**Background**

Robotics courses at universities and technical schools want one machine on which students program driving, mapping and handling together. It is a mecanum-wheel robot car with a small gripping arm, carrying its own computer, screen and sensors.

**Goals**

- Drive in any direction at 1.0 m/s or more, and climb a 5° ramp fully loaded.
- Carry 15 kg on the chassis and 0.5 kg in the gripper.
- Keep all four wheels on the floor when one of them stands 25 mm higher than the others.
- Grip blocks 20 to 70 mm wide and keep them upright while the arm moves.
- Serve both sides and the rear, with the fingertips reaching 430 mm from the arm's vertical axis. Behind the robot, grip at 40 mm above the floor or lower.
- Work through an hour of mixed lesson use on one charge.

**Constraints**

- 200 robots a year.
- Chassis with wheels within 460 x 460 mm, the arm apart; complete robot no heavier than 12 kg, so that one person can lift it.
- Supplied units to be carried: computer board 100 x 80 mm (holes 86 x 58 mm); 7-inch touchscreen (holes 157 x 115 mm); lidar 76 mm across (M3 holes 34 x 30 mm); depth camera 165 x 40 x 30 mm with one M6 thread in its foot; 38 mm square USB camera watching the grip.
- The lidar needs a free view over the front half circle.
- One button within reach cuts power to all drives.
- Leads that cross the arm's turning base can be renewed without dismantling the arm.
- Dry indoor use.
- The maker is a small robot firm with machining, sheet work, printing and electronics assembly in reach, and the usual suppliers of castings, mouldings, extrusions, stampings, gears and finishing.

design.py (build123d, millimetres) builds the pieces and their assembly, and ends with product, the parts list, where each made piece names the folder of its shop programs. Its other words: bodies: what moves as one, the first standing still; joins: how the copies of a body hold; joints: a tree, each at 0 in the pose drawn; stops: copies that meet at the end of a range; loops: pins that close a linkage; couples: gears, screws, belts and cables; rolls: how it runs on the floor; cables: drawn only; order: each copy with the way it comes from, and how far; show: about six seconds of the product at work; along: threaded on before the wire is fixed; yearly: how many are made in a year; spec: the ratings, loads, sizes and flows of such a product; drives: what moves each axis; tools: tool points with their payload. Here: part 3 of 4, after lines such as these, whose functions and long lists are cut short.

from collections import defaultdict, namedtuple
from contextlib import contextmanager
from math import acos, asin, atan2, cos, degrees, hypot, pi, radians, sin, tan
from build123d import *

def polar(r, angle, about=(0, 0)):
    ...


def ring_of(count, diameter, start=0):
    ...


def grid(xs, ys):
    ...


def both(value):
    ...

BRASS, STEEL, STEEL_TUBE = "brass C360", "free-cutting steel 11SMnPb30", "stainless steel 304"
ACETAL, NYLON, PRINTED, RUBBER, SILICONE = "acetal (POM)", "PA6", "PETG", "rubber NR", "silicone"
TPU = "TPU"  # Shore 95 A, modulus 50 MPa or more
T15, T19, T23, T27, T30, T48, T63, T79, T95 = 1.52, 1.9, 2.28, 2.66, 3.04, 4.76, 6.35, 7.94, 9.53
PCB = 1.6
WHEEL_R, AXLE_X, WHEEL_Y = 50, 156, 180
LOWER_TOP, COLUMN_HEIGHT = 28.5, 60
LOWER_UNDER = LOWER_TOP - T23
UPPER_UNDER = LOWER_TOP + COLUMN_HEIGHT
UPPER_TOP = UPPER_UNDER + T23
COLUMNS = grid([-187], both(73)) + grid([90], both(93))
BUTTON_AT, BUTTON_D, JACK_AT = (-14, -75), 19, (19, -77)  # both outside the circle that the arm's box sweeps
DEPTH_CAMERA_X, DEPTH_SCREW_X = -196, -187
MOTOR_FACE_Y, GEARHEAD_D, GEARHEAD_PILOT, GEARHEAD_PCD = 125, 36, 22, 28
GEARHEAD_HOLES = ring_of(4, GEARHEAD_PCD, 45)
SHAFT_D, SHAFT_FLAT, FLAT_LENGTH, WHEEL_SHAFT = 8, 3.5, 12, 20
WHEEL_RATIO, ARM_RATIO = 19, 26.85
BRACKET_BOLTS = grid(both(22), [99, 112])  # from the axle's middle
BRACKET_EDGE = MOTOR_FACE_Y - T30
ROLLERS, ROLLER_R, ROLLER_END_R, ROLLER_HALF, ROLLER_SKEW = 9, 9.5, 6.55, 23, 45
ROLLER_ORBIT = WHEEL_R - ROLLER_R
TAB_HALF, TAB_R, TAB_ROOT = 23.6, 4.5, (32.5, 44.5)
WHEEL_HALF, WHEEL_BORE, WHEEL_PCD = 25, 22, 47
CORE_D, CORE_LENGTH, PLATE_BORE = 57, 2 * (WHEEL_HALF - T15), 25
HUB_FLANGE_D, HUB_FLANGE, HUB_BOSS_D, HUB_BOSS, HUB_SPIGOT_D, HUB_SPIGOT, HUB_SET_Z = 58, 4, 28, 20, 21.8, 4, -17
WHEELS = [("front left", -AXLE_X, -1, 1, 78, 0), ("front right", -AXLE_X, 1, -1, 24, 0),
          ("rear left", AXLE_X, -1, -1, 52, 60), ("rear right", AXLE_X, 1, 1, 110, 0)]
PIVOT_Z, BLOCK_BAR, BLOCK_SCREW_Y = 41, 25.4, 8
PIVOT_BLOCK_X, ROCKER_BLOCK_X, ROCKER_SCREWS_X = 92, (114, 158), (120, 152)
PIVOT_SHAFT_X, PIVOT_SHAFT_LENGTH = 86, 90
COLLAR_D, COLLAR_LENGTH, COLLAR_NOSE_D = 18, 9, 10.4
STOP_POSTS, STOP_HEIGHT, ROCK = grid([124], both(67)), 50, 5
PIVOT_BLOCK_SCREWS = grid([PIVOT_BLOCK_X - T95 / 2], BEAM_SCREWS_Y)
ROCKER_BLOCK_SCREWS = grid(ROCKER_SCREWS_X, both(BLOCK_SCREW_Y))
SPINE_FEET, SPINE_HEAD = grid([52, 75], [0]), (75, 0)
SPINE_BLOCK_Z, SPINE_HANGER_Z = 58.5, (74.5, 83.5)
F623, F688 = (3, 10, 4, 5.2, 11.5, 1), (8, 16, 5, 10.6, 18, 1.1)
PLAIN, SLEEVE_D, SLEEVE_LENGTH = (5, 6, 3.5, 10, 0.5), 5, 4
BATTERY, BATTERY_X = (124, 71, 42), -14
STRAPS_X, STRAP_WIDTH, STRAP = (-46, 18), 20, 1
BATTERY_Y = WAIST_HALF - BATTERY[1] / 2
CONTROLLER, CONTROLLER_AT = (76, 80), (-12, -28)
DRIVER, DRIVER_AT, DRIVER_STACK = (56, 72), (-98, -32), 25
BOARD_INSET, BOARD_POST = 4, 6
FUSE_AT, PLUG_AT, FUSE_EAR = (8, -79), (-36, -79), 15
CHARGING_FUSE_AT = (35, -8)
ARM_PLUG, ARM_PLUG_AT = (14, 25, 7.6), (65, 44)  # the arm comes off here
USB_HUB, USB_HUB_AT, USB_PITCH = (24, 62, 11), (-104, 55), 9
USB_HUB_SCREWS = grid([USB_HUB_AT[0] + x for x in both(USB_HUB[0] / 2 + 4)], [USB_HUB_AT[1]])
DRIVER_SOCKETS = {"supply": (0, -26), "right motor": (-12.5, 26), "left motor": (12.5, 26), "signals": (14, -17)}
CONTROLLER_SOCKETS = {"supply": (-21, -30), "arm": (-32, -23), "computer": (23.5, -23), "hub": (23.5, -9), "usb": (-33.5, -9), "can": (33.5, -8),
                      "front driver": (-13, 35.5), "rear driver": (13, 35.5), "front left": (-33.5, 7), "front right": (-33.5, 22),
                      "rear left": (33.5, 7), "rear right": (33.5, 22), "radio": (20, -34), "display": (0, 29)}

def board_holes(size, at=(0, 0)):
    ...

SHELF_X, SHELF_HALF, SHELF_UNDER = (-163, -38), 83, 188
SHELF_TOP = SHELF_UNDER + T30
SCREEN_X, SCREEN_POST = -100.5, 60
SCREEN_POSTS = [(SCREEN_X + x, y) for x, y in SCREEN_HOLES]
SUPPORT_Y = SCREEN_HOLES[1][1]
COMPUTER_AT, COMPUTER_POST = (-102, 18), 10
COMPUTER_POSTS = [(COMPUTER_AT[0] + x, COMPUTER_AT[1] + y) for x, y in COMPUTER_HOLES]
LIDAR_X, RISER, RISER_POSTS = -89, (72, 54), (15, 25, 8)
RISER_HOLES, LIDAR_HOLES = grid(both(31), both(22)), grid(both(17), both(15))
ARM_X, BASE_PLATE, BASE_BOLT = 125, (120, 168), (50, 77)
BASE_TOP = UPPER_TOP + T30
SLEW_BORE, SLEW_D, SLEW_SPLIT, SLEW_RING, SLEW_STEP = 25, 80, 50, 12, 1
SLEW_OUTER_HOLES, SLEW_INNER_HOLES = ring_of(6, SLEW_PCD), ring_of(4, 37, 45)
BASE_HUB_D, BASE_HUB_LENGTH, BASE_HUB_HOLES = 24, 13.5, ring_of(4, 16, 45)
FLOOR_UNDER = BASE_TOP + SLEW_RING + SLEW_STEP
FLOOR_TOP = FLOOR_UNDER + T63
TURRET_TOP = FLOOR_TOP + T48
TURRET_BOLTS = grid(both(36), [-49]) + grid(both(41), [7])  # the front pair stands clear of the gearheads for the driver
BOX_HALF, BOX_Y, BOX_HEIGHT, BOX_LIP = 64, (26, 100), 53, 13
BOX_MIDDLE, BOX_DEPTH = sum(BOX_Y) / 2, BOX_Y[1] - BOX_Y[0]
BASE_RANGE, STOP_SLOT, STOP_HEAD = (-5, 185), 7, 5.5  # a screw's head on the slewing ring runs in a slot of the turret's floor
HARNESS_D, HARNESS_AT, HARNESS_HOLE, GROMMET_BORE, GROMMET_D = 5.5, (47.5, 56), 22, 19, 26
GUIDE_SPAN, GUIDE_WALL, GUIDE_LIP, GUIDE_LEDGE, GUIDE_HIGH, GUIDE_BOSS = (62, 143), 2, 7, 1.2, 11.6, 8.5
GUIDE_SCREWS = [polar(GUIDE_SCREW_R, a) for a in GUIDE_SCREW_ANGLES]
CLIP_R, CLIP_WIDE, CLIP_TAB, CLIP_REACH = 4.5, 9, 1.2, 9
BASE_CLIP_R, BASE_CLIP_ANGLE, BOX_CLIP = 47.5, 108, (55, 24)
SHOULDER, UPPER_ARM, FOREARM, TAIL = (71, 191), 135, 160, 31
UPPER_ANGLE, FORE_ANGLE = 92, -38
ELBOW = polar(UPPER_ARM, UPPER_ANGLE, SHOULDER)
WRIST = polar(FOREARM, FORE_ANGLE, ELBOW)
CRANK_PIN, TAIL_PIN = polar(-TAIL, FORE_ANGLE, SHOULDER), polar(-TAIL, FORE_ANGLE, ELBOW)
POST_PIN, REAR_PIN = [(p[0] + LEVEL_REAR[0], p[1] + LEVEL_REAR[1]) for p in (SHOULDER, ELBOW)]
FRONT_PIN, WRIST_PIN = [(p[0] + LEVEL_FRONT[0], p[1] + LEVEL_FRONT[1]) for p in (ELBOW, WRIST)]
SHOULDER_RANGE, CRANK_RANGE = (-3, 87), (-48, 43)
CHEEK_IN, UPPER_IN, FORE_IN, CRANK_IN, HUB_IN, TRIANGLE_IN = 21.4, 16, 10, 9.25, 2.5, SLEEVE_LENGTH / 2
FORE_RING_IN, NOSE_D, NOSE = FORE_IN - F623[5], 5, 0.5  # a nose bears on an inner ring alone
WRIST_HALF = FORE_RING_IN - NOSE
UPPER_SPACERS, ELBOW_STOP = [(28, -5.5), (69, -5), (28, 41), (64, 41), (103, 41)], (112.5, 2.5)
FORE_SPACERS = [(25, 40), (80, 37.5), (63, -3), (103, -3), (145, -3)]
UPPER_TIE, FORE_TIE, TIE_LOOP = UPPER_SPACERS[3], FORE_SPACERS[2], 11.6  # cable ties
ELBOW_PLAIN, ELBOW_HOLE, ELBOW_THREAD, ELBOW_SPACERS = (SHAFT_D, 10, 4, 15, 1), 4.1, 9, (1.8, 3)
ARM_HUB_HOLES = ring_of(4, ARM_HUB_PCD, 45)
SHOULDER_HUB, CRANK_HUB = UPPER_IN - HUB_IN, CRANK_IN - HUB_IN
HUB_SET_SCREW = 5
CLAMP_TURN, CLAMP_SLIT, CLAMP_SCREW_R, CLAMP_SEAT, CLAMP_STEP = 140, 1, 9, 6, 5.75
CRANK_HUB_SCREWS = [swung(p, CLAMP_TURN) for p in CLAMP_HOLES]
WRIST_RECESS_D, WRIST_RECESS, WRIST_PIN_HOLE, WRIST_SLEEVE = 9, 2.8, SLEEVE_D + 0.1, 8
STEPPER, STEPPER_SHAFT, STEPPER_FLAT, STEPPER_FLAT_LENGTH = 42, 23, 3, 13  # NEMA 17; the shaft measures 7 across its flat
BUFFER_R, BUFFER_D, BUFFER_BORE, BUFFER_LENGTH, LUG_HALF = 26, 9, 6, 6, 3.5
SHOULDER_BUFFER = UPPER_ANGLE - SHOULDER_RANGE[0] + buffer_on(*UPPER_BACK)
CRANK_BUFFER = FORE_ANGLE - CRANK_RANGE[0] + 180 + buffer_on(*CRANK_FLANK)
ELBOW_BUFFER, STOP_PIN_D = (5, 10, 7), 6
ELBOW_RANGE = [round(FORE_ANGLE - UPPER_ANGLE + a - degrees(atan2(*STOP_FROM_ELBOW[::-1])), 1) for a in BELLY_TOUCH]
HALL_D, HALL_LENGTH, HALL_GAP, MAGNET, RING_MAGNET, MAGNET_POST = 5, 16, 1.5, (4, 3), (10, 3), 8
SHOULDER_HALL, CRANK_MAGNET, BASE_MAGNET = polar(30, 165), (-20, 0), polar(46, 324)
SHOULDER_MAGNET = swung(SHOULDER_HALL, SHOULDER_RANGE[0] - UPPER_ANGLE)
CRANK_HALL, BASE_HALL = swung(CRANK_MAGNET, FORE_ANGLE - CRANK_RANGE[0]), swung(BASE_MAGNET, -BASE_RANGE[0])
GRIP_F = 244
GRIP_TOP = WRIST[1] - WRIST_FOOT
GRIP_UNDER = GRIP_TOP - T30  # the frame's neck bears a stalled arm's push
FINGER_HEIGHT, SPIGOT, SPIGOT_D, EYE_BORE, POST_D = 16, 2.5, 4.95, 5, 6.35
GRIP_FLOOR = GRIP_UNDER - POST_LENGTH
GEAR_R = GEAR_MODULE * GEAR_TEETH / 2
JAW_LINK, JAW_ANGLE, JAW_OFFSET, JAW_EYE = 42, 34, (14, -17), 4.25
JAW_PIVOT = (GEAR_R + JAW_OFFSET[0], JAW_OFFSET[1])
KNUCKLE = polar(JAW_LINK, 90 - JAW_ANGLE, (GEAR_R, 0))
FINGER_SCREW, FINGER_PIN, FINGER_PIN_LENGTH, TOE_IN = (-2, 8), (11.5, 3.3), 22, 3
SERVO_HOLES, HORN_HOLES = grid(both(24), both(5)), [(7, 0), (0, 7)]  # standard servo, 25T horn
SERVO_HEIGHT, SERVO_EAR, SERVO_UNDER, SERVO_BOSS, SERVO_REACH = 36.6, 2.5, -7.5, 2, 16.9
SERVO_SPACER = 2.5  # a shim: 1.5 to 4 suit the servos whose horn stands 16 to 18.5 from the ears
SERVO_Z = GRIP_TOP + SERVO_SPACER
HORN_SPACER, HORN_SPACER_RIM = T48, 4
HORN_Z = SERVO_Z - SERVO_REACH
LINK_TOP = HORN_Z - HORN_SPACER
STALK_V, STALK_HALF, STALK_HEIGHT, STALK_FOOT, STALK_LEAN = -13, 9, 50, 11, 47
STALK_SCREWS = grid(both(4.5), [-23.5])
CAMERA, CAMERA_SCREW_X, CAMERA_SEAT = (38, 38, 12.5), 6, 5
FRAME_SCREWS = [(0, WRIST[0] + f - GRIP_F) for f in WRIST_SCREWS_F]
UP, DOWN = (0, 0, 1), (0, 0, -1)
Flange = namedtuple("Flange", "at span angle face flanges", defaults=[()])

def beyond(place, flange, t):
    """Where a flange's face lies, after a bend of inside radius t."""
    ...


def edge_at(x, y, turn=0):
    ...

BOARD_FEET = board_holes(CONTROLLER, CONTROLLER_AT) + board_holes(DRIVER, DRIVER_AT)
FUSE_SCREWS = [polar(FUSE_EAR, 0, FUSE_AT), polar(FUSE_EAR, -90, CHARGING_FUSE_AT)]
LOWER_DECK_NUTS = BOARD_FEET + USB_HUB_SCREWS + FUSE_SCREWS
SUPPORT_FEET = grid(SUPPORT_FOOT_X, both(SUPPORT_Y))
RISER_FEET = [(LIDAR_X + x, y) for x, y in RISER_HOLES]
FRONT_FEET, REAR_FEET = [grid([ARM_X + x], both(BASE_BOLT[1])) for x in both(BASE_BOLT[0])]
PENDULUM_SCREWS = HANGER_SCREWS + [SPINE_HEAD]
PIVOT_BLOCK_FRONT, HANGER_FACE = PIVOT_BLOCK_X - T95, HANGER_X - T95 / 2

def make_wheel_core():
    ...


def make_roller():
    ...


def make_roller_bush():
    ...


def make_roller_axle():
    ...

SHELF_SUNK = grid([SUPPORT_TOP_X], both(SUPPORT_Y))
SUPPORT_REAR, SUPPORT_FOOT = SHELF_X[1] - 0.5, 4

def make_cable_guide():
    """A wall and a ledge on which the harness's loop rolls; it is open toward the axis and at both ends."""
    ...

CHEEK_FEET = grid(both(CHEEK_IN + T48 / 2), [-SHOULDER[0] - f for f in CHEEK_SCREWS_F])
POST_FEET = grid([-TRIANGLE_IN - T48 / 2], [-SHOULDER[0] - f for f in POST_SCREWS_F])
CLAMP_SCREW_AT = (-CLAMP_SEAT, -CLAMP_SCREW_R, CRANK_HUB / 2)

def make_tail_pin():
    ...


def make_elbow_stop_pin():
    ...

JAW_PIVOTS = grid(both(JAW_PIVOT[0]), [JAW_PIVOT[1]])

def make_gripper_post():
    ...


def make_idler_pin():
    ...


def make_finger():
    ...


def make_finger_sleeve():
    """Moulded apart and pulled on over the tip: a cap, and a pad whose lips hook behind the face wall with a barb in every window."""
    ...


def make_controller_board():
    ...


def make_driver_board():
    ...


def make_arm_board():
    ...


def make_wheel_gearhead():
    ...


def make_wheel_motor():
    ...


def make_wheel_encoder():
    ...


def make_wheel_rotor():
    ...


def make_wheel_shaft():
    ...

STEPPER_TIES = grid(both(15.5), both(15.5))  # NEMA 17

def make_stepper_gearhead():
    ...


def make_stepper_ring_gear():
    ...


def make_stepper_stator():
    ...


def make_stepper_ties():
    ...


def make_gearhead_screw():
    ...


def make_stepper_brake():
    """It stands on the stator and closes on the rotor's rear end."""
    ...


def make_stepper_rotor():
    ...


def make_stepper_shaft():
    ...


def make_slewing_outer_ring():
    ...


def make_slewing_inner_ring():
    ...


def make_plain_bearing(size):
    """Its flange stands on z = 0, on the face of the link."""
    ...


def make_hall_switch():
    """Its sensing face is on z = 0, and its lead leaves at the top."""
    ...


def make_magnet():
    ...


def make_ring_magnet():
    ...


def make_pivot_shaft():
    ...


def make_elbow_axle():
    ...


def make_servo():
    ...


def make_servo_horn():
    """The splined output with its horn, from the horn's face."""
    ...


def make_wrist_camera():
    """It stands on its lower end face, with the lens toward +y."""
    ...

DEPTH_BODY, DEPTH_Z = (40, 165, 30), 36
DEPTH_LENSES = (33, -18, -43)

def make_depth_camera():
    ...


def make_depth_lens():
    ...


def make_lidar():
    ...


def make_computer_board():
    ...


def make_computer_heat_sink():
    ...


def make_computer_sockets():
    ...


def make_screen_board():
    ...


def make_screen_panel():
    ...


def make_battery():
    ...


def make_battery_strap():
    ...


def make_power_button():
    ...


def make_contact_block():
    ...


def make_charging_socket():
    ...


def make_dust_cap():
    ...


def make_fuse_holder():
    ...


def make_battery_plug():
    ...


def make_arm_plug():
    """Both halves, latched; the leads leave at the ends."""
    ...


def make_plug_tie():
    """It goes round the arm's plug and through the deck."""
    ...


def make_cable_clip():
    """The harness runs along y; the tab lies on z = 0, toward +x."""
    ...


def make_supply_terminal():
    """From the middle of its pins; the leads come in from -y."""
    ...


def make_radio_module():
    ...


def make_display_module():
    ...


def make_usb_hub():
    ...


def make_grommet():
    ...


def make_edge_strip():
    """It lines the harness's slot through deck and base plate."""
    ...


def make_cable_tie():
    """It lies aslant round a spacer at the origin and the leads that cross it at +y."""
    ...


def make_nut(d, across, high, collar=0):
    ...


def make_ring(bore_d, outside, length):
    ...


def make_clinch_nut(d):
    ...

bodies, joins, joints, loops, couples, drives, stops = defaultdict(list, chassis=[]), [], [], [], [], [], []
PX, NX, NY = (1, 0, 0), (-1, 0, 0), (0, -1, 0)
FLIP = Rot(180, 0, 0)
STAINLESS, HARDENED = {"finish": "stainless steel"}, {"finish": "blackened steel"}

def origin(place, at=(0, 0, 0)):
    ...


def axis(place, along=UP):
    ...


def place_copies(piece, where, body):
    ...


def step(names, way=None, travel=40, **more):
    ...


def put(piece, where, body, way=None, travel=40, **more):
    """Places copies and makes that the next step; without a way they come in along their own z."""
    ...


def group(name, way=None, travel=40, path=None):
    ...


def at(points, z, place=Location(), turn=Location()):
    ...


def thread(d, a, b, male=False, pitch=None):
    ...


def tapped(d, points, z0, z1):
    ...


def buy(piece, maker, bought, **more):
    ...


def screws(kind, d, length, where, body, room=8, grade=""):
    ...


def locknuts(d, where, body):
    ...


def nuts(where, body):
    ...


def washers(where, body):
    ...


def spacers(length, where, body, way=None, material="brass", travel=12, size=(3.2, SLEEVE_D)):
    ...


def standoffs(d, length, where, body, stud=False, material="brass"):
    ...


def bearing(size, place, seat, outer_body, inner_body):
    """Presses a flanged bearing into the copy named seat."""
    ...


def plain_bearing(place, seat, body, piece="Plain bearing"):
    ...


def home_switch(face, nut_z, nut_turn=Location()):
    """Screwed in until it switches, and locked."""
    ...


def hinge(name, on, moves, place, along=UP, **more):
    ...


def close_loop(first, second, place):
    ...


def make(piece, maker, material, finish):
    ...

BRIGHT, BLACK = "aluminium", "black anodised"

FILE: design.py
make("Wheel core", make_wheel_core, ACETAL, "#d8dcd6 plastic")
make("Roller", make_roller, RUBBER, "#2c2e30 rubber")
make("Roller bush", make_roller_bush, NYLON, "black plastic")
make("Roller axle", make_roller_axle, STEEL_TUBE, "stainless steel")
make("Cable guide", make_cable_guide, PRINTED, "#b4b6b8 plastic")
make("Tail pin", make_tail_pin, BRASS, "brass")
make("Elbow stop pin", make_elbow_stop_pin, BRASS, "brass")
make("Gripper post", make_gripper_post, STEEL, "blackened steel")
make("Idler pin", make_idler_pin, BRASS, "brass")
make("Finger", make_finger, TPU, "#12a6bc plastic")
make("Finger sleeve", make_finger_sleeve, SILICONE, "#b3101e rubber")
make("Controller board", make_controller_board, "FR4", "green plastic")
make("Driver board", make_driver_board, "FR4", "black plastic")
make("Arm board", make_arm_board, "FR4", "green plastic")

GEARMOTOR = "planetary gearbox 19:1 with brushed DC motor 24 V 35 W and 500-line encoder"
FACE_THREADS = tapped(3, GEARHEAD_HOLES, 0, -7)
buy("Wheel gearhead", make_wheel_gearhead, GEARMOTOR, material="steel", finish="steel", grams=100, threads=FACE_THREADS)
buy("Wheel motor", make_wheel_motor, GEARMOTOR, material="steel", finish="black paint", grams=165)
buy("Wheel encoder", make_wheel_encoder, GEARMOTOR, material="ABS", finish="black plastic", grams=15)
buy("Wheel rotor", make_wheel_rotor, GEARMOTOR, material="steel", finish="copper", grams=100)
buy("Wheel shaft", make_wheel_shaft, GEARMOTOR, material="steel", finish="steel", grams=65)
STEPPER_UNIT = f"NEMA 17 stepper motor 1.5 A 0.4 N m with planetary gearbox {ARM_RATIO}:1, hardened steel gears for 5 N m, 7 at peak; for shoulder and crank with a power-off brake 24 V 0.2 A 0.1 N m, opening from 18 V"
buy("Stepper gearhead", make_stepper_gearhead, STEPPER_UNIT, material="aluminium", finish="aluminium", grams=80, threads=FACE_THREADS)
buy("Stepper ring gear", make_stepper_ring_gear, STEPPER_UNIT, material="steel", finish="blackened steel", grams=33)
buy("Stepper stator", make_stepper_stator, STEPPER_UNIT, material="steel", finish="#222527 paint", grams=205)
buy("Stepper tie", make_stepper_ties, STEPPER_UNIT, material="steel", finish="zinc steel", grams=2)
buy("Gearhead screw", make_gearhead_screw, STEPPER_UNIT, material="steel", grams=1, **HARDENED)
buy("Stepper brake", make_stepper_brake, STEPPER_UNIT, material="steel", finish="blackened steel", grams=120)
buy("Stepper rotor", make_stepper_rotor, STEPPER_UNIT, material="steel", finish="steel", grams=80)
buy("Stepper shaft", make_stepper_shaft, STEPPER_UNIT, material="steel", finish="steel", grams=70)
SLEWING = "crossed roller slewing bearing 25 x 80 x 13"
buy("Slewing outer ring", make_slewing_outer_ring, SLEWING, material="steel", finish="steel", grams=270, threads=tapped(3, SLEW_OUTER_HOLES, 0, SLEW_RING))
buy("Slewing inner ring", make_slewing_inner_ring, SLEWING, material="steel", finish="steel", grams=130, threads=tapped(3, SLEW_INNER_HOLES, SLEW_RING + SLEW_STEP, 4))
buy("Pivot shaft", make_pivot_shaft, f"hardened ground shaft 8 h6 x {PIVOT_SHAFT_LENGTH}", material="steel", finish="steel")
buy("Elbow axle", make_elbow_axle, f"hardened ground shaft 8 h6 x {2 * UPPER_IN}, both ends tapped M4", material="steel", finish="steel",
    threads=[thread(4, (0, 0, s * UPPER_IN), (0, 0, s * (UPPER_IN - ELBOW_THREAD))) for s in both(1)])
for piece, size, grams in (("Plain bearing", PLAIN, 0.1), ("Elbow plain bearing", ELBOW_PLAIN, 0.3)):
    buy(piece, lambda size=size: make_plain_bearing(size), "flanged polymer plain bearing {} x {} x {}".format(*size), material="PA6-GF30", finish="#55585a plastic", grams=grams)
buy("Elbow buffer", lambda: make_ring(*ELBOW_BUFFER), "urethane buffer sleeve 5 x 10 x 7, Shore 90 A", material="TPU", finish="black rubber", grams=0.5)
buy("Buffer", lambda: make_ring(BUFFER_BORE, BUFFER_D, BUFFER_LENGTH), "urethane buffer sleeve 6 x 9 x 6, Shore 90 A", material="TPU", finish="black rubber", grams=0.3)
buy("Hall switch", make_hall_switch, "Hall switch M5 x 16, 3 to 24 V, open collector, with its lead", material="brass", finish="steel", grams=3,
    threads=[thread(HALL_D, (0, 0, 0), (0, 0, HALL_LENGTH), True)])
buy("Thin nut M5", lambda: make_nut(HALL_D, 8, 2.7), "ISO4035 M5", **STAINLESS)
buy("Magnet", make_magnet, "MAGNET 4x3")
buy("Ring magnet", make_ring_magnet, "countersunk ring magnet 10 x 3 for M3", material="steel", finish="steel", grams=1.4)

buy("Spring pin", lambda: make_ring(1.8, 3, FINGER_PIN_LENGTH), f"ISO 8752 spring pin 3 x {FINGER_PIN_LENGTH}", material="spring steel", **HARDENED)
SERVO = "standard servo of MG996R size, 5 V 1.5 N m, with metal gears and 25T horn"
buy("Servo", make_servo, SERVO, material="PA6", finish="#1d1f22 plastic", grams=55)
buy("Servo horn", make_servo_horn, SERVO, material="aluminium", finish=BLACK, grams=5, threads=tapped(3, [(0, 0)], 0, 8) + tapped(3, ring_of(4, 14), 0, 2.5))
buy("Wrist camera", make_wrist_camera, "USB camera 1080p autofocus 5 V", material="aluminium", finish="#d2d4d6 paint", grams=65, threads=tapped(2.5, grid(both(CAMERA_SCREW_X), [0]), 0, 6))
DEPTH = "depth camera Astra 165 x 40 x 30, USB 5 V 2.4 W"
buy("Depth camera", make_depth_camera, DEPTH, material="ABS", finish="#45474c plastic", grams=297, threads=tapped(6, [(DEPTH_SCREW_X - DEPTH_CAMERA_X, 0)], 0, 10))
buy("Depth lens", make_depth_lens, DEPTH, material="glass", finish="#8f9498 plastic", grams=1)
buy("Lidar", make_lidar, "lidar 360 degrees 12 m, USB 5 V 2.5 W", material="ABS", finish="#1a1c1c plastic", grams=190, threads=tapped(3, LIDAR_HOLES, 0, 7))
COMPUTER = "Jetson Nano 4 GB computer 5 V 10 W"
buy("Computer board", make_computer_board, COMPUTER, material="FR4", finish="#17241f plastic", grams=65)
buy("Computer heat sink", make_computer_heat_sink, COMPUTER, material="aluminium", finish=BLACK, grams=55)
buy("Computer sockets", make_computer_sockets, COMPUTER, material="steel", finish="steel", grams=20)
SCREEN = "touchscreen 7 inch HDMI 5 V 2.5 W"
buy("Screen board", make_screen_board, SCREEN, material="FR4", finish="#1c5a94 plastic", grams=75)
buy("Screen panel", make_screen_panel, SCREEN, material="glass", finish="#dfe1e4 paint", grams=190)
buy("Battery", make_battery, "lithium battery pack 22.2 V 5 Ah 15 A with protection board and thermistor", material="PVC", finish="#2038c0 plastic", grams=660)
buy("Battery strap", make_battery_strap, "hook-and-loop strap 20 x 300", material="fabric", finish="black fabric", grams=4)
buy("Power button", make_power_button, "latching push button 19 mm", material="stainless steel", finish="steel", grams=18, threads=[thread(BUTTON_D, (0, 0, 0), (0, 0, -12), True, 1)])
buy("Button nut", lambda: make_nut(BUTTON_D, 22, 3), "panel nut M19x1", material="brass", finish="steel", threads=[thread(BUTTON_D, (0, 0, 0), (0, 0, 3), False, 1)])
buy("Contact block", make_contact_block, "switch contact block 24 V 20 A", material="PA6", finish="#ee7612 plastic", grams=12)
buy("Charging socket", make_charging_socket, "JACK 5.5x2.1")
buy("Socket nut", lambda: make_nut(8, 13, 4), "ISO4035 M8x1")
buy("Dust cap", make_dust_cap, "rubber dust cap for a 5.5 mm socket", material="rubber", finish="black rubber", grams=1)
buy("Fuse holder", make_fuse_holder, "blade fuse holder with fuse 32 V 15 A", material="PA6", finish="#d9d8c8 plastic", grams=6)
buy("Charging fuse holder", make_fuse_holder, "blade fuse holder with fuse 32 V 3 A", material="PA6", finish="#d9d8c8 plastic", grams=6)
buy("Battery plug", make_battery_plug, "T plug pair 50 A", material="PA6", finish="#a3141a plastic", grams=5)
buy("Radio module", make_radio_module, "Bluetooth serial module 5 V with its header", material="FR4", finish="#3a78b0 plastic", grams=4)
buy("Display module", make_display_module, "OLED module 0.96 inch 3.3 V with its header", material="FR4", finish="#1c2f5a plastic", grams=4)
buy("USB hub", make_usb_hub, "powered USB hub 5 V 2 A, four ports", material="ABS", finish="black plastic", grams=20)
buy("Grommet", make_grommet, "rubber grommet 19 x 22 x 1.5", material="rubber", finish="black rubber", grams=1)
buy("Edge strip", make_edge_strip, "rubber edge strip for 5 mm, 70 long", material="rubber", finish="black rubber", grams=1)
buy("Cable tie", make_cable_tie, "cable tie 2.5 x 100", material="PA6", finish="black plastic", grams=0.2)
buy("Plug tie", make_plug_tie, "cable tie 2.5 x 100", material="PA6", finish="black plastic", grams=0.2)
buy("Cable clip", make_cable_clip, "rubber-cushioned P-clip 5 mm for M3", material="steel", finish="black rubber", grams=2)
buy("Arm plug", make_arm_plug, "keyed and latched plug pair, Micro-Fit 8-pole 5 A", material="PA6", finish="black plastic", grams=4)
buy("Clinch nut M3", lambda: make_clinch_nut(3), "CLINCH M3")
buy("Clinch nut M4", lambda: make_clinch_nut(4), "CLINCH M4")
buy("Supply terminal", make_supply_terminal, "pluggable terminal block 2 x 5.08, 15 A, header and plug", material="PA6", finish="#ee7612 plastic", grams=5)


def wheel_place(x, side, turn):
    """On the wheel's axis, in its middle, with z outward."""
    return Plane((x, side * WHEEL_Y, WHEEL_R), (-side, 0, 0), (0, side, 0)).location * Rot(0, 0, turn)


def geared_motor(name, housing, rotor, shaft, face, shaft_turn, body, output_body, ratio, **way_in):
    """Puts a bought gear motor whose face lies at face; gives its stator and its shaft."""
    fixed = [copy for piece, where in housing for copy in place_copies(piece, where, body)]
    spinning, = place_copies(rotor, face, f"{name} rotor")
    output, = place_copies(shaft, face * Rot(0, 0, shaft_turn), output_body)
    step(fixed + [spinning, output], **way_in)
    hinge(f"{name} rotor", body, f"{name} rotor", face)
    couples.append({"follows": f"{name} rotor", "drive": name, "ratio": ratio, "between": [spinning, output], "unit": True})
    return fixed[0], output


def wheel_drive(name, x, side, hand, turn, bolt_turn, body):
    bracket = Pos(x, 0, LOWER_UNDER - T30) * Rot(0, 0, 90 - side * 90) * Pos(0, BRACKET_EDGE)
    face = wheel_place(x, side, 0) * Pos(0, 0, MOTOR_FACE_Y - WHEEL_Y)
    bolts = [(x + dx, side * y) for dx, y in BRACKET_BOLTS]
    put("Motor bracket", bracket, body, DOWN)
    screws("Button screw", 4, 12, at(bolts, LOWER_UNDER - T30, turn=FLIP), body)
    locknuts(4, at(bolts, LOWER_TOP), body)
    by = geared_motor(f"{name} wheel", [("Wheel gearhead", face), ("Wheel motor", face), ("Wheel encoder", face)], "Wheel rotor", "Wheel shaft",
                      face, turn, body, f"{name} wheel", WHEEL_RATIO, path=[[0, -side * 24, 0], [0, 0, 70]])
    screws("Button screw", 3, 8, at(GEARHEAD_HOLES, T30, face), body)
    hinge(f"{name} wheel", body, f"{name} wheel", face)
    drives.append({"joint": f"{name} wheel", "by": list(by), "rated": 0.93, "peak": 2.8, "speed": 1960})


def wheel(name, x, side, hand, turn, bolt_turn):
    body, middle, tyre = f"{name} wheel", wheel_place(x, side, turn), []
    plate = "Right hand wheel plate" if hand > 0 else "Left hand wheel plate"
    bolts = ring_of(3, WHEEL_PCD, bolt_turn)
    with group(body, axis(middle), 60):
        put("Wheel hub", middle * Pos(0, 0, -WHEEL_HALF), body)
        put(plate, middle * Pos(0, 0, -WHEEL_HALF), body)
        put("Wheel core", middle * Pos(0, 0, -CORE_LENGTH / 2), body)
        put(plate, middle * Pos(0, 0, WHEEL_HALF) * FLIP, body, axis(middle))
        screws("Cap screw", 4, 60, at(bolts, WHEEL_HALF, middle), body)
        for k in range(ROLLERS):
            seat = middle * Rot(0, 0, 360 * k / ROLLERS) * Pos(ROLLER_ORBIT, 0) * Rot(-hand * ROLLER_SKEW, 0, 0)
            roller = f"{name} roller {k + 1}"
            with group(roller, axis(seat, PX), 25):
                pair = [put(piece, seat, roller, travel=50) for piece in ("Roller", "Roller bush")]
                put("Roller axle", seat, body, travel=50)
            joins.append([*pair, "overmould"])
            screws("Cap screw", 3, 55, seat * Pos(0, 0, TAB_HALF + T15), body)
            locknuts(3, seat * FLIP * Pos(0, 0, TAB_HALF + T15), body)
            hinge(roller, body, roller, seat)
            tyre.append(pair[0])
        locknuts(4, at(bolts, -WHEEL_HALF - HUB_FLANGE, middle, FLIP), body)  # tightened last, once the nine axles have clocked the plates
    screws("Set screw", 5, 10, middle * Pos(SHAFT_FLAT + 10, 0, HUB_SET_Z - WHEEL_HALF) * Rot(0, 90, 0), body)
    return [body, *tyre]


# Lower deck, front drives and the rocking rear axle
lower_deck = put("Lower deck", Pos(0, 0, LOWER_UNDER), "chassis")
joins += [[nut, lower_deck, "press"] for nut in put("Clinch nut M3", at(LOWER_DECK_NUTS, LOWER_UNDER, turn=FLIP), "chassis")]
for front in WHEELS[:2]:
    wheel_drive(*front, "chassis")
put("Column", at(COLUMNS, LOWER_TOP), "chassis")
screws("Cap screw", 5, 12, at(COLUMNS, LOWER_UNDER, turn=FLIP), "chassis")


def on_pivot(x, way=1):
    return Plane((x, 0, PIVOT_Z), (0, way, 0), (way, 0, 0)).location


with group("pivot block", UP, 40):
    seat = put("Pivot block", on_pivot(PIVOT_BLOCK_X) * Pos(0, 0, -T95), "chassis")
    bearing(F688, on_pivot(PIVOT_BLOCK_X), seat, "chassis", "rocker")
screws("Button screw", 4, 10, at(PIVOT_BLOCK_SCREWS, LOWER_UNDER, turn=FLIP), "chassis")
collars = [on_pivot(x - way * (F688[5] + COLLAR_LENGTH), way) for x, way in zip((PIVOT_BLOCK_X, HANGER_FACE), both(1))]
with group("rocker", PX, 150):
    put("Rocker plate", Pos(0, 0, LOWER_UNDER), "rocker")
    for rear in WHEELS[2:]:
        wheel_drive(*rear, "rocker")
    put("Rocker block", on_pivot(ROCKER_BLOCK_X[0]), "rocker", UP)
    screws("Button screw", 4, 10, at(ROCKER_BLOCK_SCREWS, LOWER_UNDER, turn=FLIP), "rocker")
    standoffs(4, STOP_HEIGHT, at(STOP_POSTS, LOWER_TOP), "rocker")
    screws("Button screw", 4, 10, at(STOP_POSTS, LOWER_UNDER, turn=FLIP), "rocker")
    stop_heads = screws("Cap screw", 4, 8, at(STOP_POSTS, LOWER_TOP + STOP_HEIGHT), "rocker")
    put("Pivot shaft", on_pivot(PIVOT_SHAFT_X), "rocker", PX, 120)
    screws("Set screw", 4, 8, at(grid(ROCKER_SCREWS_X, [0]), PIVOT_Z + SHAFT_D / 2 + 8), "rocker")
    put("Pivot collar", collars[0] * Rot(0, 0, 90), "rocker", NX, 20)
    step(place_copies("Pivot collar", collars[1] * Rot(0, 0, 90), "rocker"), path=[[17, 0, 0], [0, 0, 40]])
screws("Set screw", 4, 5, at([origin(c, (0, 0, 4))[:2] for c in collars], PIVOT_Z + SHAFT_D / 2 + 5), "rocker")
put("Pivot spine", Plane.XZ.location * Pos(0, 0, -T95 / 2), "chassis", UP, 70)
screws("Cap screw", 5, 20, on_pivot(PIVOT_BLOCK_X) * Pos(0, SPINE_BLOCK_Z - PIVOT_Z), "chassis")
screws("Button screw", 4, 10, at(SPINE_FEET, LOWER_UNDER, turn=FLIP), "chassis")
with group("pivot hanger", path=[[8, 0, 0], [0, 0, 70]]):
    seat = put("Pivot hanger", on_pivot(HANGER_FACE, -1) * Pos(0, 0, -T95), "chassis")
    bearing(F688, on_pivot(HANGER_FACE, -1), seat, "chassis", "rocker")
# The hanger finds its place on the shaft before these are tightened
screws("Cap screw", 5, 20, [on_pivot(HANGER_FACE + T95) * Pos(0, z - PIVOT_Z) for z in SPINE_HANGER_Z], "chassis")
hinge("pendulum", "chassis", "rocker", on_pivot(PIVOT_BLOCK_X), range=list(both(ROCK)), holds_by="load", lifted=True)
stops += [{"joint": "pendulum", "at": angle, "between": [head, "Upper deck-1"]} for angle, head in zip(both(ROCK), stop_heads)]

# Boards and battery
BOARD_Z = LOWER_TOP + BOARD_POST
standoffs(3, BOARD_POST, at(BOARD_FEET, LOWER_TOP), "chassis", stud=True)
controller = put("Controller board", Pos(*CONTROLLER_AT, BOARD_Z), "chassis")
screws("Button screw", 3, 6, at(board_holes(CONTROLLER, CONTROLLER_AT), BOARD_Z + PCB), "chassis")
for module in ("radio", "display"):
    joins.append([put(f"{module.capitalize()} module", Pos(*CONTROLLER_AT, BOARD_Z + PCB) * Pos(*CONTROLLER_SOCKETS[module]), "chassis"), controller, "solder"])


def driver(z):
    board_copy = put("Driver board", Pos(*DRIVER_AT, z), "chassis")
    joins.append([put("Supply terminal", Pos(*DRIVER_AT, z + PCB) * Pos(*DRIVER_SOCKETS["supply"]), "chassis"), board_copy, "solder"])


driver(BOARD_Z)
standoffs(3, DRIVER_STACK, at(board_holes(DRIVER, DRIVER_AT), BOARD_Z + PCB), "chassis", stud=True)
driver(BOARD_Z + PCB + DRIVER_STACK)
screws("Button screw", 3, 6, at(board_holes(DRIVER, DRIVER_AT), BOARD_Z + 2 * PCB + DRIVER_STACK), "chassis")
battery = put("Battery", Pos(BATTERY_X, BATTERY_Y, LOWER_TOP), "chassis")
straps = place_copies("Battery strap", at(grid(STRAPS_X, [BATTERY_Y]), LOWER_TOP), "chassis")
step(straps, in_place="tied")
joins += [[strap, held, "tie"] for strap in straps for held in (battery, lower_deck)]
put("Fuse holder", Pos(*FUSE_AT, LOWER_TOP), "chassis")
put("Charging fuse holder", Pos(*CHARGING_FUSE_AT, LOWER_TOP) * Rot(0, 0, -90), "chassis")
screws("Button screw", 3, 6, at(FUSE_SCREWS, LOWER_TOP + 2), "chassis")
put("USB hub", Pos(*USB_HUB_AT, LOWER_TOP), "chassis")
screws("Button screw", 3, 6, at(USB_HUB_SCREWS, LOWER_TOP + 2), "chassis")
joins.append([put("Battery plug", Pos(*PLUG_AT, LOWER_TOP), "chassis"), lower_deck, "rests"])  # it lies there on its leads
arm_plug = put("Arm plug", Pos(*ARM_PLUG_AT, LOWER_TOP), "chassis")
plug_tie = place_copies("Plug tie", Pos(*ARM_PLUG_AT, LOWER_TOP), "chassis")
step(plug_tie, in_place="tied")
joins += [[*plug_tie, held, "tie"] for held in (arm_plug, lower_deck)]

# Upper deck and tower
RISER_Z = UPPER_TOP + RISER_POSTS[0]
LIDAR_PLATE_Z = RISER_Z + T19 + RISER_POSTS[1]
LIDAR_Z = LIDAR_PLATE_Z + T19 + RISER_POSTS[2]
COMPUTER_Z, SCREEN_Z = SHELF_TOP + COMPUTER_POST, SHELF_TOP + SCREEN_POST
with group("upper deck", UP, 80):
    upper_deck = put("Upper deck", Pos(0, 0, UPPER_UNDER), "chassis")
    joins += [[nut, upper_deck, "press"] for nut in put("Clinch nut M4", at(FRONT_FEET, UPPER_UNDER, turn=FLIP), "chassis")]
    button = put("Power button", Pos(*BUTTON_AT, UPPER_TOP), "chassis")
    put("Button nut", Pos(*BUTTON_AT, UPPER_UNDER) * FLIP, "chassis")
    joins.append([put("Contact block", Pos(*BUTTON_AT, UPPER_TOP), "chassis", DOWN), button, "snap"])
    socket = put("Charging socket", Pos(*JACK_AT, UPPER_TOP), "chassis")
    put("Socket nut", Pos(*JACK_AT, UPPER_UNDER) * FLIP, "chassis")
    joins.append([put("Dust cap", Pos(*JACK_AT, UPPER_TOP), "chassis"), socket, "press"])
    with group("lidar", UP, 40):
        riser = Pos(LIDAR_X, 0)
        put("Lidar plate", riser * Pos(0, 0, LIDAR_PLATE_Z), "chassis")
        standoffs(3, RISER_POSTS[1], at(RISER_HOLES, LIDAR_PLATE_Z, riser, FLIP), "chassis", material="nylon")
        screws("Button screw", 3, 8, at(RISER_HOLES, LIDAR_PLATE_Z + T19, riser), "chassis")
        with group("lidar on its posts", UP, 20):
            put("Lidar", riser * Pos(0, 0, LIDAR_Z), "chassis")
            standoffs(3, RISER_POSTS[2], at(LIDAR_HOLES, LIDAR_Z, riser, FLIP), "chassis", stud=True)
        screws("Button screw", 3, 6, at(LIDAR_HOLES, LIDAR_PLATE_Z, riser, FLIP), "chassis")
        put("Riser plate", riser * Pos(0, 0, RISER_Z), "chassis", DOWN)
        standoffs(3, RISER_POSTS[0], at(RISER_HOLES, RISER_Z, riser, FLIP), "chassis", stud=True)
    screws("Button screw", 3, 8, at(RISER_FEET, UPPER_UNDER, turn=FLIP), "chassis")
    put("Shelf support", [Plane.XZ.location * Pos(0, UPPER_TOP, y - T79 / 2) for y in both(SUPPORT_Y)], "chassis", UP)
    screws("Button screw", 3, 10, at(SUPPORT_FEET, UPPER_UNDER, turn=FLIP), "chassis")
    nuts(at(SUPPORT_FEET, UPPER_TOP + SUPPORT_FOOT), "chassis")
    put("Shelf", Pos(0, 0, SHELF_UNDER), "chassis")
    screws("Countersunk screw", 3, 8, at(SHELF_SUNK, SHELF_TOP), "chassis")
    standoffs(2.5, COMPUTER_POST, at(COMPUTER_POSTS, SHELF_TOP), "chassis", stud=True)
    computer = Pos(*COMPUTER_AT, COMPUTER_Z)
    step(place_copies("Computer board", computer, "chassis") + place_copies("Computer heat sink", computer * Pos(0, 0, PCB + 8), "chassis")
         + place_copies("Computer sockets", computer * Pos(0, 0, PCB), "chassis"), UP)
    screws("Button screw", 2.5, 6, at(COMPUTER_POSTS, COMPUTER_Z + PCB), "chassis")
    standoffs(3, SCREEN_POST, at(SCREEN_POSTS, SHELF_TOP), "chassis", stud=True)
    nuts(at(SCREEN_POSTS[:2], SHELF_UNDER, turn=FLIP), "chassis")
    screen = Pos(SCREEN_X, 0, SCREEN_Z)
    step(place_copies("Screen board", screen, "chassis") + place_copies("Screen panel", screen * Pos(0, 0, PCB), "chassis"), UP)
    screws("Button screw", 3, 6, at(SCREEN_POSTS, SCREEN_Z + PCB), "chassis")
washers(at(COLUMNS, UPPER_TOP), "chassis")
screws("Cap screw", 5, 12, at(COLUMNS, UPPER_TOP + 1), "chassis")
screws("Button screw", 4, 10, at(PENDULUM_SCREWS, UPPER_TOP), "chassis")
depth = Pos(DEPTH_CAMERA_X, 0, UPPER_TOP)
step(place_copies("Depth camera", depth, "chassis")
     + place_copies("Depth lens", [depth * Pos(2, y, DEPTH_Z + 1) * Rot(0, -90, 0) for y in DEPTH_LENSES], "chassis"), NX, 60)
screws("Cap screw", 6, 10, Pos(DEPTH_SCREW_X, 0, UPPER_UNDER) * FLIP, "chassis")

# Arm
J1 = Pos(ARM_X, 0)
BASE_CLIP = J1 * Rot(0, 0, BASE_CLIP_ANGLE) * Pos(BASE_CLIP_R, 0, BASE_TOP)
WALL_CLIP = J1 * Plane((BOX_HALF - T15, BOX_CLIP[0], FLOOR_TOP + BOX_CLIP[1]), (0, 1, 0), NX).location
SIDE = Plane((ARM_X, 0, 0), NY, NX).location
NEAR, FAR = NX, PX
GRIP = Pos(ARM_X, -GRIP_F) * Rot(0, 0, 180)
STALK = GRIP * Pos(0, STALK_V - 2 * T19, GRIP_TOP)
STALK_SEAT = beyond(beyond(STALK, Flange(edge_at(0, 0), None, 90, None), T19), Flange(edge_at(0, STALK_HEIGHT), None, STALK_LEAN, None), T19) * Pos(0, CAMERA_SEAT)


def side(point, across, angle=0):
    return SIDE * Pos(*point, across) * Rot(0, 0, angle)


def outward(point, across):
    """On a pivot's axis, with z away from the arm's middle plane."""
    return side(point, across) * (FLIP if across < 0 else Location())


def inward(point, across):
    return outward(point, across) * FLIP


stepper_faces = {}


def stepper(name, face, shaft_turn, output_body, ratio, way):
    stepper_faces[name] = face
    housing = [("Stepper stator", face), ("Stepper gearhead", face), ("Stepper ring gear", face), *[(piece, at(STEPPER_TIES, 0, face)) for piece in ("Stepper tie", "Gearhead screw")]]
    if name != "base":  # the two that lift
        housing.append(("Stepper brake", face))
    by = geared_motor(name, housing, "Stepper rotor", "Stepper shaft", face, shaft_turn, "turret", output_body, ratio, way=way)
    # In microsteps the motor holds 0.28 N m and runs with 0.22; the gearbox passes on 80 %
    drives.append({"joint": name, "by": list(by), "rated": 4.7, "peak": 6, "speed": 100})
    return by[1]


def link_spacer_screws(points, link, across, body):
    screws("Button screw", 3, 8, at(points, across, link, FLIP if across < 0 else Location()), body)


UPPER, FORE, CRANK = side(SHOULDER, 0, UPPER_ANGLE), side(ELBOW, 0, FORE_ANGLE), side(SHOULDER, 0, FORE_ANGLE)
ROD_FACE = PLAIN[2] / 2 - PLAIN[4]  # a level rod's flange side
FORE_RING_OUT, ELBOW_RING_OUT = FORE_RING_IN + F623[2], FORE_IN + T30 + F688[5]
CLAMP_HUB = CRANK * Pos(0, 0, -CRANK_IN) * Rot(0, 0, CLAMP_TURN)


def build_linkage():
    """It lies on its near side, and every layer is threaded onto the elbow's axle."""
    def elbow_spacer(s, outer):
        """It touches the inner ring of a forearm's bearing, on one side or the other."""
        length = ELBOW_SPACERS[0 if outer else 1]
        place = outward(ELBOW, s * ELBOW_RING_OUT) if outer else inward(ELBOW, s * (ELBOW_RING_OUT - F688[2]))
        spacers(length, place, "upper arm", FAR, travel=45, size=(SHAFT_D + 0.1, ELBOW_PLAIN[1]))

    def magnet(place, seat, body):
        joins.append([put("Magnet", place, body, travel=10), seat, "glue"])

    def forearm_plate(s):
        seat = put("Forearm plate", FORE * Pos(0, 0, FORE_IN if s > 0 else -FORE_IN - T30), "forearm")
        for pivot, body in ((TAIL_PIN, "drive rod"), (WRIST, "wrist")):
            bearing(F623, inward(pivot, s * FORE_IN), seat, "forearm", body)
        bearing(F688, outward(ELBOW, s * (FORE_IN + T30)), seat, "forearm", "upper arm")

    def level_rod(piece, start, angle, end):
        seat = put(piece, side(start, ROD_FACE - T30, angle), piece.lower())
        for pin in (start, end):
            plain_bearing(side(pin, ROD_FACE), seat, piece.lower())

    def sleeve(pin, across, body, length=SLEEVE_LENGTH):
        spacers(length, side(pin, across), body, material="steel")

    def elbow_triangle(piece, s):
        with group(piece.lower(), FAR, 40):
            seat = put(piece, side(ELBOW, TRIANGLE_IN if s > 0 else -TRIANGLE_IN - T30), "triangle")
            plain_bearing(outward(ELBOW, s * (TRIANGLE_IN + T30)), seat, "triangle", "Elbow plain bearing")

    seat = put("Driven arm plate", UPPER * Pos(0, 0, UPPER_IN), "upper arm")
    magnet(UPPER * Pos(*SHOULDER_MAGNET, UPPER_IN + T30 - MAGNET[1]), seat, "upper arm")
    put("Shoulder hub", side(SHOULDER, HUB_IN, UPPER_ANGLE - 90), "upper arm", FAR)
    screws("Countersunk screw", 3, 10, at(ARM_HUB_HOLES, UPPER_IN + T30, UPPER), "upper arm")
    standoffs(3, 2 * UPPER_IN, at(UPPER_SPACERS, UPPER_IN, UPPER, FLIP), "upper arm")
    with group("elbow stop", FAR, 20):
        stop = UPPER * Pos(*ELBOW_STOP)
        pin = put("Elbow stop pin", stop * Pos(0, 0, -UPPER_IN), "upper arm")
        rubbers = [put("Elbow buffer", stop * turn * Pos(0, 0, UPPER_IN - ELBOW_BUFFER[2]), "upper arm", travel=12) for turn in (Location(), FLIP)]
    joins.extend([rubber, pin, "press"] for rubber in rubbers)
    stops.extend({"joint": "elbow", "at": end, "between": ["Forearm plate-1", rubbers[0]]} for end in ELBOW_RANGE)
    link_spacer_screws(UPPER_SPACERS + [ELBOW_STOP], UPPER, UPPER_IN + T30, "upper arm")
    put("Elbow axle", side(ELBOW, 0), "upper arm", FAR)
    screws("Button screw", 4, 10, outward(ELBOW, UPPER_IN + T30), "upper arm")
    elbow_spacer(1, outer=True)
    with group("near forearm plate", FAR, 45):
        forearm_plate(1)
        standoffs(3, 2 * FORE_IN, at(FORE_SPACERS, FORE_IN, FORE, FLIP), "forearm")
        link_spacer_screws(FORE_SPACERS, FORE, FORE_IN + T30, "forearm")
    elbow_spacer(1, outer=False)
    elbow_triangle("Tapped triangle", 1)
    with group("upper level rod", FAR, 40):
        level_rod("Upper level rod", POST_PIN, UPPER_ANGLE, REAR_PIN)
        sleeve(POST_PIN, -TRIANGLE_IN, "turret")
        sleeve(REAR_PIN, -TRIANGLE_IN, "triangle")
        with group("level post", NEAR, 30):
            put("Level post", side(SHOULDER, TRIANGLE_IN), "turret")
            home_switch(side(SHOULDER, HALL_GAP - CRANK_IN) * Pos(*CRANK_HALL), TRIANGLE_IN + CRANK_IN - HALL_GAP, FLIP)
        screws("Button screw", 3, 8, outward(POST_PIN, -TRIANGLE_IN), "turret")
    with group("fore level rod", FAR, 40):
        level_rod("Fore level rod", FRONT_PIN, FORE_ANGLE, WRIST_PIN)
        sleeve(FRONT_PIN, -TRIANGLE_IN, "triangle")
        put("Wrist bracket", side(WRIST, 0), "wrist", DOWN)
        sleeve(WRIST_PIN, -TRIANGLE_IN, "wrist", WRIST_SLEEVE)
        screws("Button screw", 3, 14, outward(WRIST_PIN, WRIST_SLEEVE - TRIANGLE_IN), "wrist")
    screws("Button screw", 3, 10, outward(WRIST, FORE_RING_OUT), "wrist")
    elbow_triangle("Plain triangle", -1)
    screws("Countersunk screw", 3, 10, [outward(p, -TRIANGLE_IN - T30) for p in (REAR_PIN, FRONT_PIN)], "triangle")  # flush on both sides, clear of leads and drive rod
    elbow_spacer(-1, outer=False)
    with group("drive rod", FAR, 40):
        seat = put("Drive rod", side(CRANK_PIN, -WRIST_HALF, UPPER_ANGLE), "drive rod")
        joins.append([put("Tail pin", side(TAIL_PIN, -FORE_RING_IN), "drive rod"), seat, "press"])
        plain_bearing(outward(CRANK_PIN, -WRIST_HALF), seat, "drive rod")
        sleeve(CRANK_PIN, -CRANK_IN, "crank")
        with group("crank", FAR, 30):
            seat = put("Crank", CRANK * Pos(0, 0, -CRANK_IN - T30), "crank")
            magnet(CRANK * Pos(*CRANK_MAGNET, -CRANK_IN - MAGNET[1]), seat, "crank")
            put("Crank hub", CLAMP_HUB, "crank")
            screws("Countersunk screw", 3, 8, at(CRANK_HUB_SCREWS, -CRANK_IN - T30, CRANK, FLIP), "crank")
        screws("Button screw", 3, 8, inward(CRANK_PIN, SLEEVE_LENGTH - CRANK_IN), "crank")
    screws("Button screw", 3, 10, outward(TAIL_PIN, FORE_RING_OUT), "drive rod")
    with group("far forearm plate", FAR, 40):
        forearm_plate(-1)
    link_spacer_screws(FORE_SPACERS, FORE, -FORE_IN - T30, "forearm")
    for pivot, body in ((TAIL_PIN, "drive rod"), (WRIST, "wrist")):
        screws("Button screw", 3, 10, outward(pivot, -FORE_RING_OUT), body)
    elbow_spacer(-1, outer=True)
    with group("idle arm plate", FAR, 40):
        seat = put("Idle arm plate", UPPER * Pos(0, 0, -UPPER_IN - T30), "upper arm")
        ring = bearing(F688, inward(SHOULDER, -UPPER_IN), seat, "upper arm", "crank")
    link_spacer_screws(UPPER_SPACERS + [ELBOW_STOP], UPPER, -UPPER_IN - T30, "upper arm")
    screws("Button screw", 4, 10, outward(ELBOW, -UPPER_IN - T30), "upper arm")
    return ring


def buffer(angle, s, reach):
    """On a steel sleeve that stands in from the cheek to the link."""
    foot = inward(polar(BUFFER_R, angle, SHOULDER), s * CHEEK_IN)
    piece = buy(f"Buffer sleeve {reach} mm", lambda: make_ring(4.2, BUFFER_BORE, reach), f"steel spacer sleeve 4.2 x 6 x {reach}", material="steel", finish="steel")
    core = put(piece, foot, "turret", travel=12)
    rubber = put("Buffer", foot * Pos(0, 0, reach - BUFFER_LENGTH), "turret", travel=12)
    joins.append([rubber, core, "press"])
    screws("Button screw", 4, reach + 4, foot * Pos(0, 0, reach), "turret")
    return rubber

def build_turret(shoulder_ring):
    axes = (("shoulder", 1, "upper arm", UPPER_ANGLE - 90, 45, SHOULDER_BUFFER, 6, SHOULDER_RANGE, "Driven arm plate-1"),
            ("crank", -1, "crank", FORE_ANGLE + CLAMP_TURN, 135, CRANK_BUFFER, 12, CRANK_RANGE, "Crank-1"))
    for name, s, body, flat, turn, buffer_angle, reach, ends, link in axes:
        face = inward(SHOULDER, s * (CHEEK_IN + T48)) * Rot(0, 0, turn)
        with group(f"{name} motor", NEAR if s > 0 else FAR, 40):
            put("Cheek", side(SHOULDER, CHEEK_IN if s > 0 else -CHEEK_IN - T48), "turret")
            rubber = buffer(buffer_angle, s, reach)
            if s > 0:
                tip = UPPER_IN + T30 + HALL_GAP
                home_switch(side(SHOULDER, tip) * Pos(*SHOULDER_HALL), CHEEK_IN + T48 - tip)
            shaft = stepper(name, face, -turn - s * flat, body, -s * ARM_RATIO, NEAR if s > 0 else FAR)
            screws("Countersunk screw", 3, 10, at(GEARHEAD_HOLES, T48, face), "turret")
        stops.extend({"joint": name, "at": end, "between": [link, rubber]} for end in ends)
    joins.append([shoulder_ring, shaft, "press"])  # a light push fit on the h6 shaft
    # The shoulder's long flat drives, and its set screw only takes up the play. The crank's clamp, at 1.9 N m on its screw, holds 7 N m by friction alone
    screws("Set screw", HUB_SET_SCREW, 10, side(SHOULDER, HUB_IN + SHOULDER_HUB / 2, UPPER_ANGLE - 90) * Pos(STEPPER_FLAT + 10, 0) * Rot(0, 90, 0), "upper arm")
    screws("Cap screw", 3, 16, CLAMP_HUB * Pos(*CLAMP_SCREW_AT) * Rot(0, -90, 0), "crank", grade="12.9")
    joins.append(["Crank hub-1", shaft, "clamp"])
    with group("turret plate", DOWN, 110):
        put("Turret plate", J1 * Pos(0, 0, FLOOR_TOP), "turret")
        shaft = stepper("base", J1 * Pos(0, 0, TURRET_TOP) * FLIP, 0, "chassis", ARM_RATIO, UP)
        screws("Countersunk screw", 3, 10, at(GEARHEAD_HOLES, FLOOR_TOP, J1, FLIP), "turret")
        tip = BASE_TOP + MAGNET_POST + RING_MAGNET[1] + HALL_GAP
        home_switch(J1 * Pos(*BASE_HALL, tip), TURRET_TOP - tip)
    screws("Countersunk screw", 3, 12, at(CHEEK_FEET + POST_FEET, FLOOR_TOP, J1, FLIP), "turret")
    with group("turret floor", DOWN, 40):
        floor = put("Turret floor", J1 * Pos(0, 0, FLOOR_UNDER), "turret")
        step(place_copies("Slewing inner ring", J1 * Pos(0, 0, BASE_TOP), "turret") + place_copies("Slewing outer ring", J1 * Pos(0, 0, BASE_TOP), "chassis"), DOWN)
        screws("Countersunk screw", 3, 12, at(SLEW_INNER_HOLES, FLOOR_TOP, J1), "turret")
        head = screws("Cap screw", 3, 6, J1 * Pos(*SLEW_OUTER_HOLES[0], BASE_TOP + SLEW_RING), "chassis")
        put("Cable guide", J1 * Pos(0, 0, FLOOR_UNDER - GUIDE_HIGH), "turret", DOWN)
        screws("Countersunk screw", 3, 16, at(GUIDE_SCREWS, FLOOR_UNDER - GUIDE_HIGH, J1, FLIP), "turret")
    stops.extend({"joint": "base", "at": end, "between": [floor, head]} for end in BASE_RANGE)
    with group("base plate", DOWN, 40):
        put("Base plate", J1 * Pos(0, 0, UPPER_TOP), "chassis")
        hub = put("Base hub", J1 * Pos(0, 0, BASE_TOP), "chassis")
        standoffs(3, MAGNET_POST, J1 * Pos(*BASE_MAGNET, BASE_TOP), "chassis")
        screws("Countersunk screw", 3, 8, at(BASE_HUB_HOLES, UPPER_TOP, J1, FLIP), "chassis")
        screws("Countersunk screw", 3, 6, J1 * Pos(*BASE_MAGNET, UPPER_TOP) * FLIP, "chassis")
        put("Ring magnet", J1 * Pos(*BASE_MAGNET, BASE_TOP + MAGNET_POST), "chassis")
        screws("Countersunk screw", 3, 6, J1 * Pos(*BASE_MAGNET, BASE_TOP + MAGNET_POST + RING_MAGNET[1]), "chassis")
        put("Cable clip", BASE_CLIP, "chassis")
        screws("Button screw", 3, 6, BASE_CLIP * Pos(CLIP_REACH, 0, CLIP_TAB), "chassis")  # on the built arm it lies open with the base at 110 to 140
    joins.append([hub, shaft, "glue"])  # the shaft finds its own height in the hub; demountable retaining compound then fills the play
    screws("Countersunk screw", 3, 8, at(SLEW_OUTER_HOLES, UPPER_TOP, J1, FLIP), "chassis")
    screws("Button screw", 4, 10, at(TURRET_BOLTS, TURRET_TOP, J1), "turret")  # last, once the base hub has centred the motor


def lying(point, z, angle, hand, t):
    """A gripper piece of thickness t, turned over for the hand of -1."""
    place = GRIP * Pos(hand * point[0], point[1], z)
    return place * Rot(0, 0, angle) if hand > 0 else place * Pos(0, 0, t) * Rot(0, 180, 0) * Rot(0, 0, angle)


def build_gripper():
    swing, heel = 90 - JAW_ANGLE, (KNUCKLE[0] + JAW_OFFSET[0], KNUCKLE[1] + JAW_OFFSET[1])
    pin = (KNUCKLE[0] + FINGER_SCREW[0], KNUCKLE[1] + FINGER_SCREW[1])
    sides = {1: "near", -1: "far"}
    put("Gripper frame", GRIP * Pos(0, 0, GRIP_UNDER), "wrist")
    with group("wrist camera", UP, 30):
        put("Camera stalk", STALK, "wrist")
        put("Wrist camera", STALK_SEAT * FLIP, "wrist")
        screws("Button screw", 2.5, 6, at(grid(both(CAMERA_SCREW_X), [0]), T19, STALK_SEAT), "wrist")
    screws("Button screw", 3, 10, at(STALK_SCREWS, GRIP_UNDER, GRIP, FLIP), "wrist")
    locknuts(3, at(STALK_SCREWS, GRIP_TOP + T19, GRIP), "wrist")
    spacers(SERVO_SPACER, at(SERVO_HOLES, GRIP_TOP, GRIP), "wrist", material="nylon")
    horn = GRIP * Pos(-GEAR_R, 0, HORN_Z) * Rot(0, 0, 90 + JAW_ANGLE)
    servo = place_copies("Servo", GRIP * Pos(0, 0, SERVO_Z), "wrist") + place_copies("Servo horn", horn, "servo link")
    step(servo, path=[[0, 0, 21], [0, -50, 0]])
    screws("Pan screw", 3, 8, at(SERVO_HOLES, SERVO_Z + SERVO_EAR, GRIP), "wrist")  # tightened last, with a shim of the backlash between the teeth
    put("Horn spacer", horn * Pos(0, 0, -HORN_SPACER), "servo link", DOWN, 20)
    for hand, name in sides.items():
        plates = [lying(KNUCKLE, z, 0, hand, T19) for z in (GRIP_UNDER, GRIP_FLOOR - T19)]
        posts = [(hand * x, y) for x, y in (KNUCKLE, heel)]
        jaw, pivot = f"{name} finger", GRIP * Pos(hand * JAW_PIVOT[0], JAW_PIVOT[1])
        toothed = "idler link" if hand > 0 else "servo link"
        with group(f"{name} jaw", DOWN, 40):
            top = put("Finger plate", plates[0], jaw)
            put("Jaw link", lying(JAW_PIVOT, GRIP_UNDER - SPIGOT + 0.1, swing, hand, T23), f"{name} top link", DOWN)
            put("Gripper post", at(posts, GRIP_FLOOR, GRIP), jaw, DOWN)
            put("Gripper post", pivot * Pos(0, 0, GRIP_FLOOR), "wrist", DOWN)
            finger = lying(KNUCKLE, GRIP_UNDER - FINGER_HEIGHT / 2, TOE_IN, hand, 0)
            with group(jaw, DOWN, 40):
                core = put("Finger", finger, jaw)
                joins.append([put("Finger sleeve", finger, jaw, axis(finger, (0, 1, 0)), 60), core, "snap"])
            spacers(SPIGOT, GRIP * Pos(hand * pin[0], pin[1], GRIP_FLOOR), jaw, DOWN, "nylon")
            put("Jaw link", lying(JAW_PIVOT, LINK_TOP - T23, swing, hand, T23), f"{name} bottom link", DOWN)
            put(toothed.capitalize(), lying((-GEAR_R, 0), LINK_TOP - T23, 180 - swing, -hand, T23), toothed, DOWN)
            bottom = put("Finger plate", plates[1], jaw, DOWN)
            bolts = posts + [(hand * pin[0], pin[1])]
            screws("Pan screw", 3, 30, at(bolts, GRIP_FLOOR - T19, GRIP, FLIP), jaw)
            locknuts(3, at(bolts, GRIP_UNDER + T19, GRIP), jaw)
            heel_pin = put("Spring pin", GRIP * Pos(hand * (KNUCKLE[0] + FINGER_PIN[0]), KNUCKLE[1] + FINGER_PIN[1], (GRIP_UNDER + GRIP_FLOOR - FINGER_PIN_LENGTH) / 2), jaw)
            joins.extend([heel_pin, plate, "press"] for plate in (top, bottom))
        if hand > 0:
            put("Idler pin", GRIP * Pos(GEAR_R, 0, GRIP_FLOOR), "wrist", UP, 5)
        hinge(toothed if hand > 0 else "gripper", "wrist", toothed, GRIP * Pos(hand * GEAR_R, 0, LINK_TOP), **({} if hand > 0 else {"range": [1 - JAW_ANGLE, 77 - JAW_ANGLE]}))
        hinge(jaw, toothed, jaw, GRIP * Pos(*posts[0], LINK_TOP - 1))
        for level, z in (("top", GRIP_UNDER - 1), ("bottom", LINK_TOP - 1)):
            hinge(f"{name} {level} link", "wrist", f"{name} {level} link", pivot * Pos(0, 0, z))
            close_loop(f"{name} {level} link", jaw, GRIP * Pos(*posts[1], z))
    screws("Button screw", 3, 10, at(HORN_HOLES, -HORN_SPACER - T23, horn, FLIP), "servo link")
    screws("Button screw", 3, 14, horn * Pos(0, 0, -HORN_SPACER - T23) * FLIP, "servo link")
    put("Gripper keel", GRIP * Pos(0, 0, GRIP_FLOOR - T19), "wrist", DOWN)
    screws("Button screw", 3, 6, GRIP * Pos(GEAR_R, 0, GRIP_FLOOR - T19) * FLIP, "wrist")
    screws("Pan screw", 3, 30, at(JAW_PIVOTS, GRIP_FLOOR - T19, GRIP, FLIP), "wrist")
    locknuts(3, at(JAW_PIVOTS, GRIP_TOP, GRIP), "wrist")
    couples.append({"follows": "idler link", "drive": "gripper", "ratio": -1, "between": ["Idler link-1", "Servo link-1"]})
    drives.append({"joint": "gripper", "by": servo, "rated": 1, "peak": 1.5, "speed": 430})


with group("arm", UP, 60):
    build_turret(build_linkage())
    with group("gripper", (0, -1, -1), 60):
        build_gripper()
    screws("Button screw", 3, 8, at(FRAME_SCREWS, GRIP_UNDER, GRIP, FLIP), "wrist")
# The driver reaches the pair at +y through the key ways, and the pair under the motors with the turret turned a quarter of a turn
screws("Cap screw", 4, 8, at(FRONT_FEET, BASE_TOP), "chassis", 32)
screws("Cap screw", 4, 12, at(REAR_FEET, BASE_TOP), "chassis", 28)
step(place_copies("Edge strip", J1 * Pos(0, 0, UPPER_UNDER), "chassis"), in_place="threaded")  # pushed onto the edge by hand
for body, place, spacer in (("upper arm", UPPER * Pos(*UPPER_TIE, 8) * Rot(0, 0, 180), "Brass standoff M3x32-4"), ("forearm", FORE * Pos(*FORE_TIE, 3), "Brass standoff M3x20-3")):
    tie = place_copies("Cable tie", place * Rot(0, 45, 0), body)
    step(tie, in_place="tied")
    joins.append([*tie, spacer, "tie"])
BOX = J1 * Pos(0, BOX_MIDDLE, FLOOR_TOP)
put("Box tray", BOX, "turret")
put("Grommet", J1 * Pos(*HARNESS_AT, FLOOR_TOP), "turret", travel=10)
put("Cable clip", WALL_CLIP, "turret", travel=15)
screws("Button screw", 3, 8, WALL_CLIP * Pos(CLIP_REACH, 0, -T15) * FLIP, "turret")
locknuts(3, WALL_CLIP * Pos(CLIP_REACH, 0, CLIP_TAB), "turret")
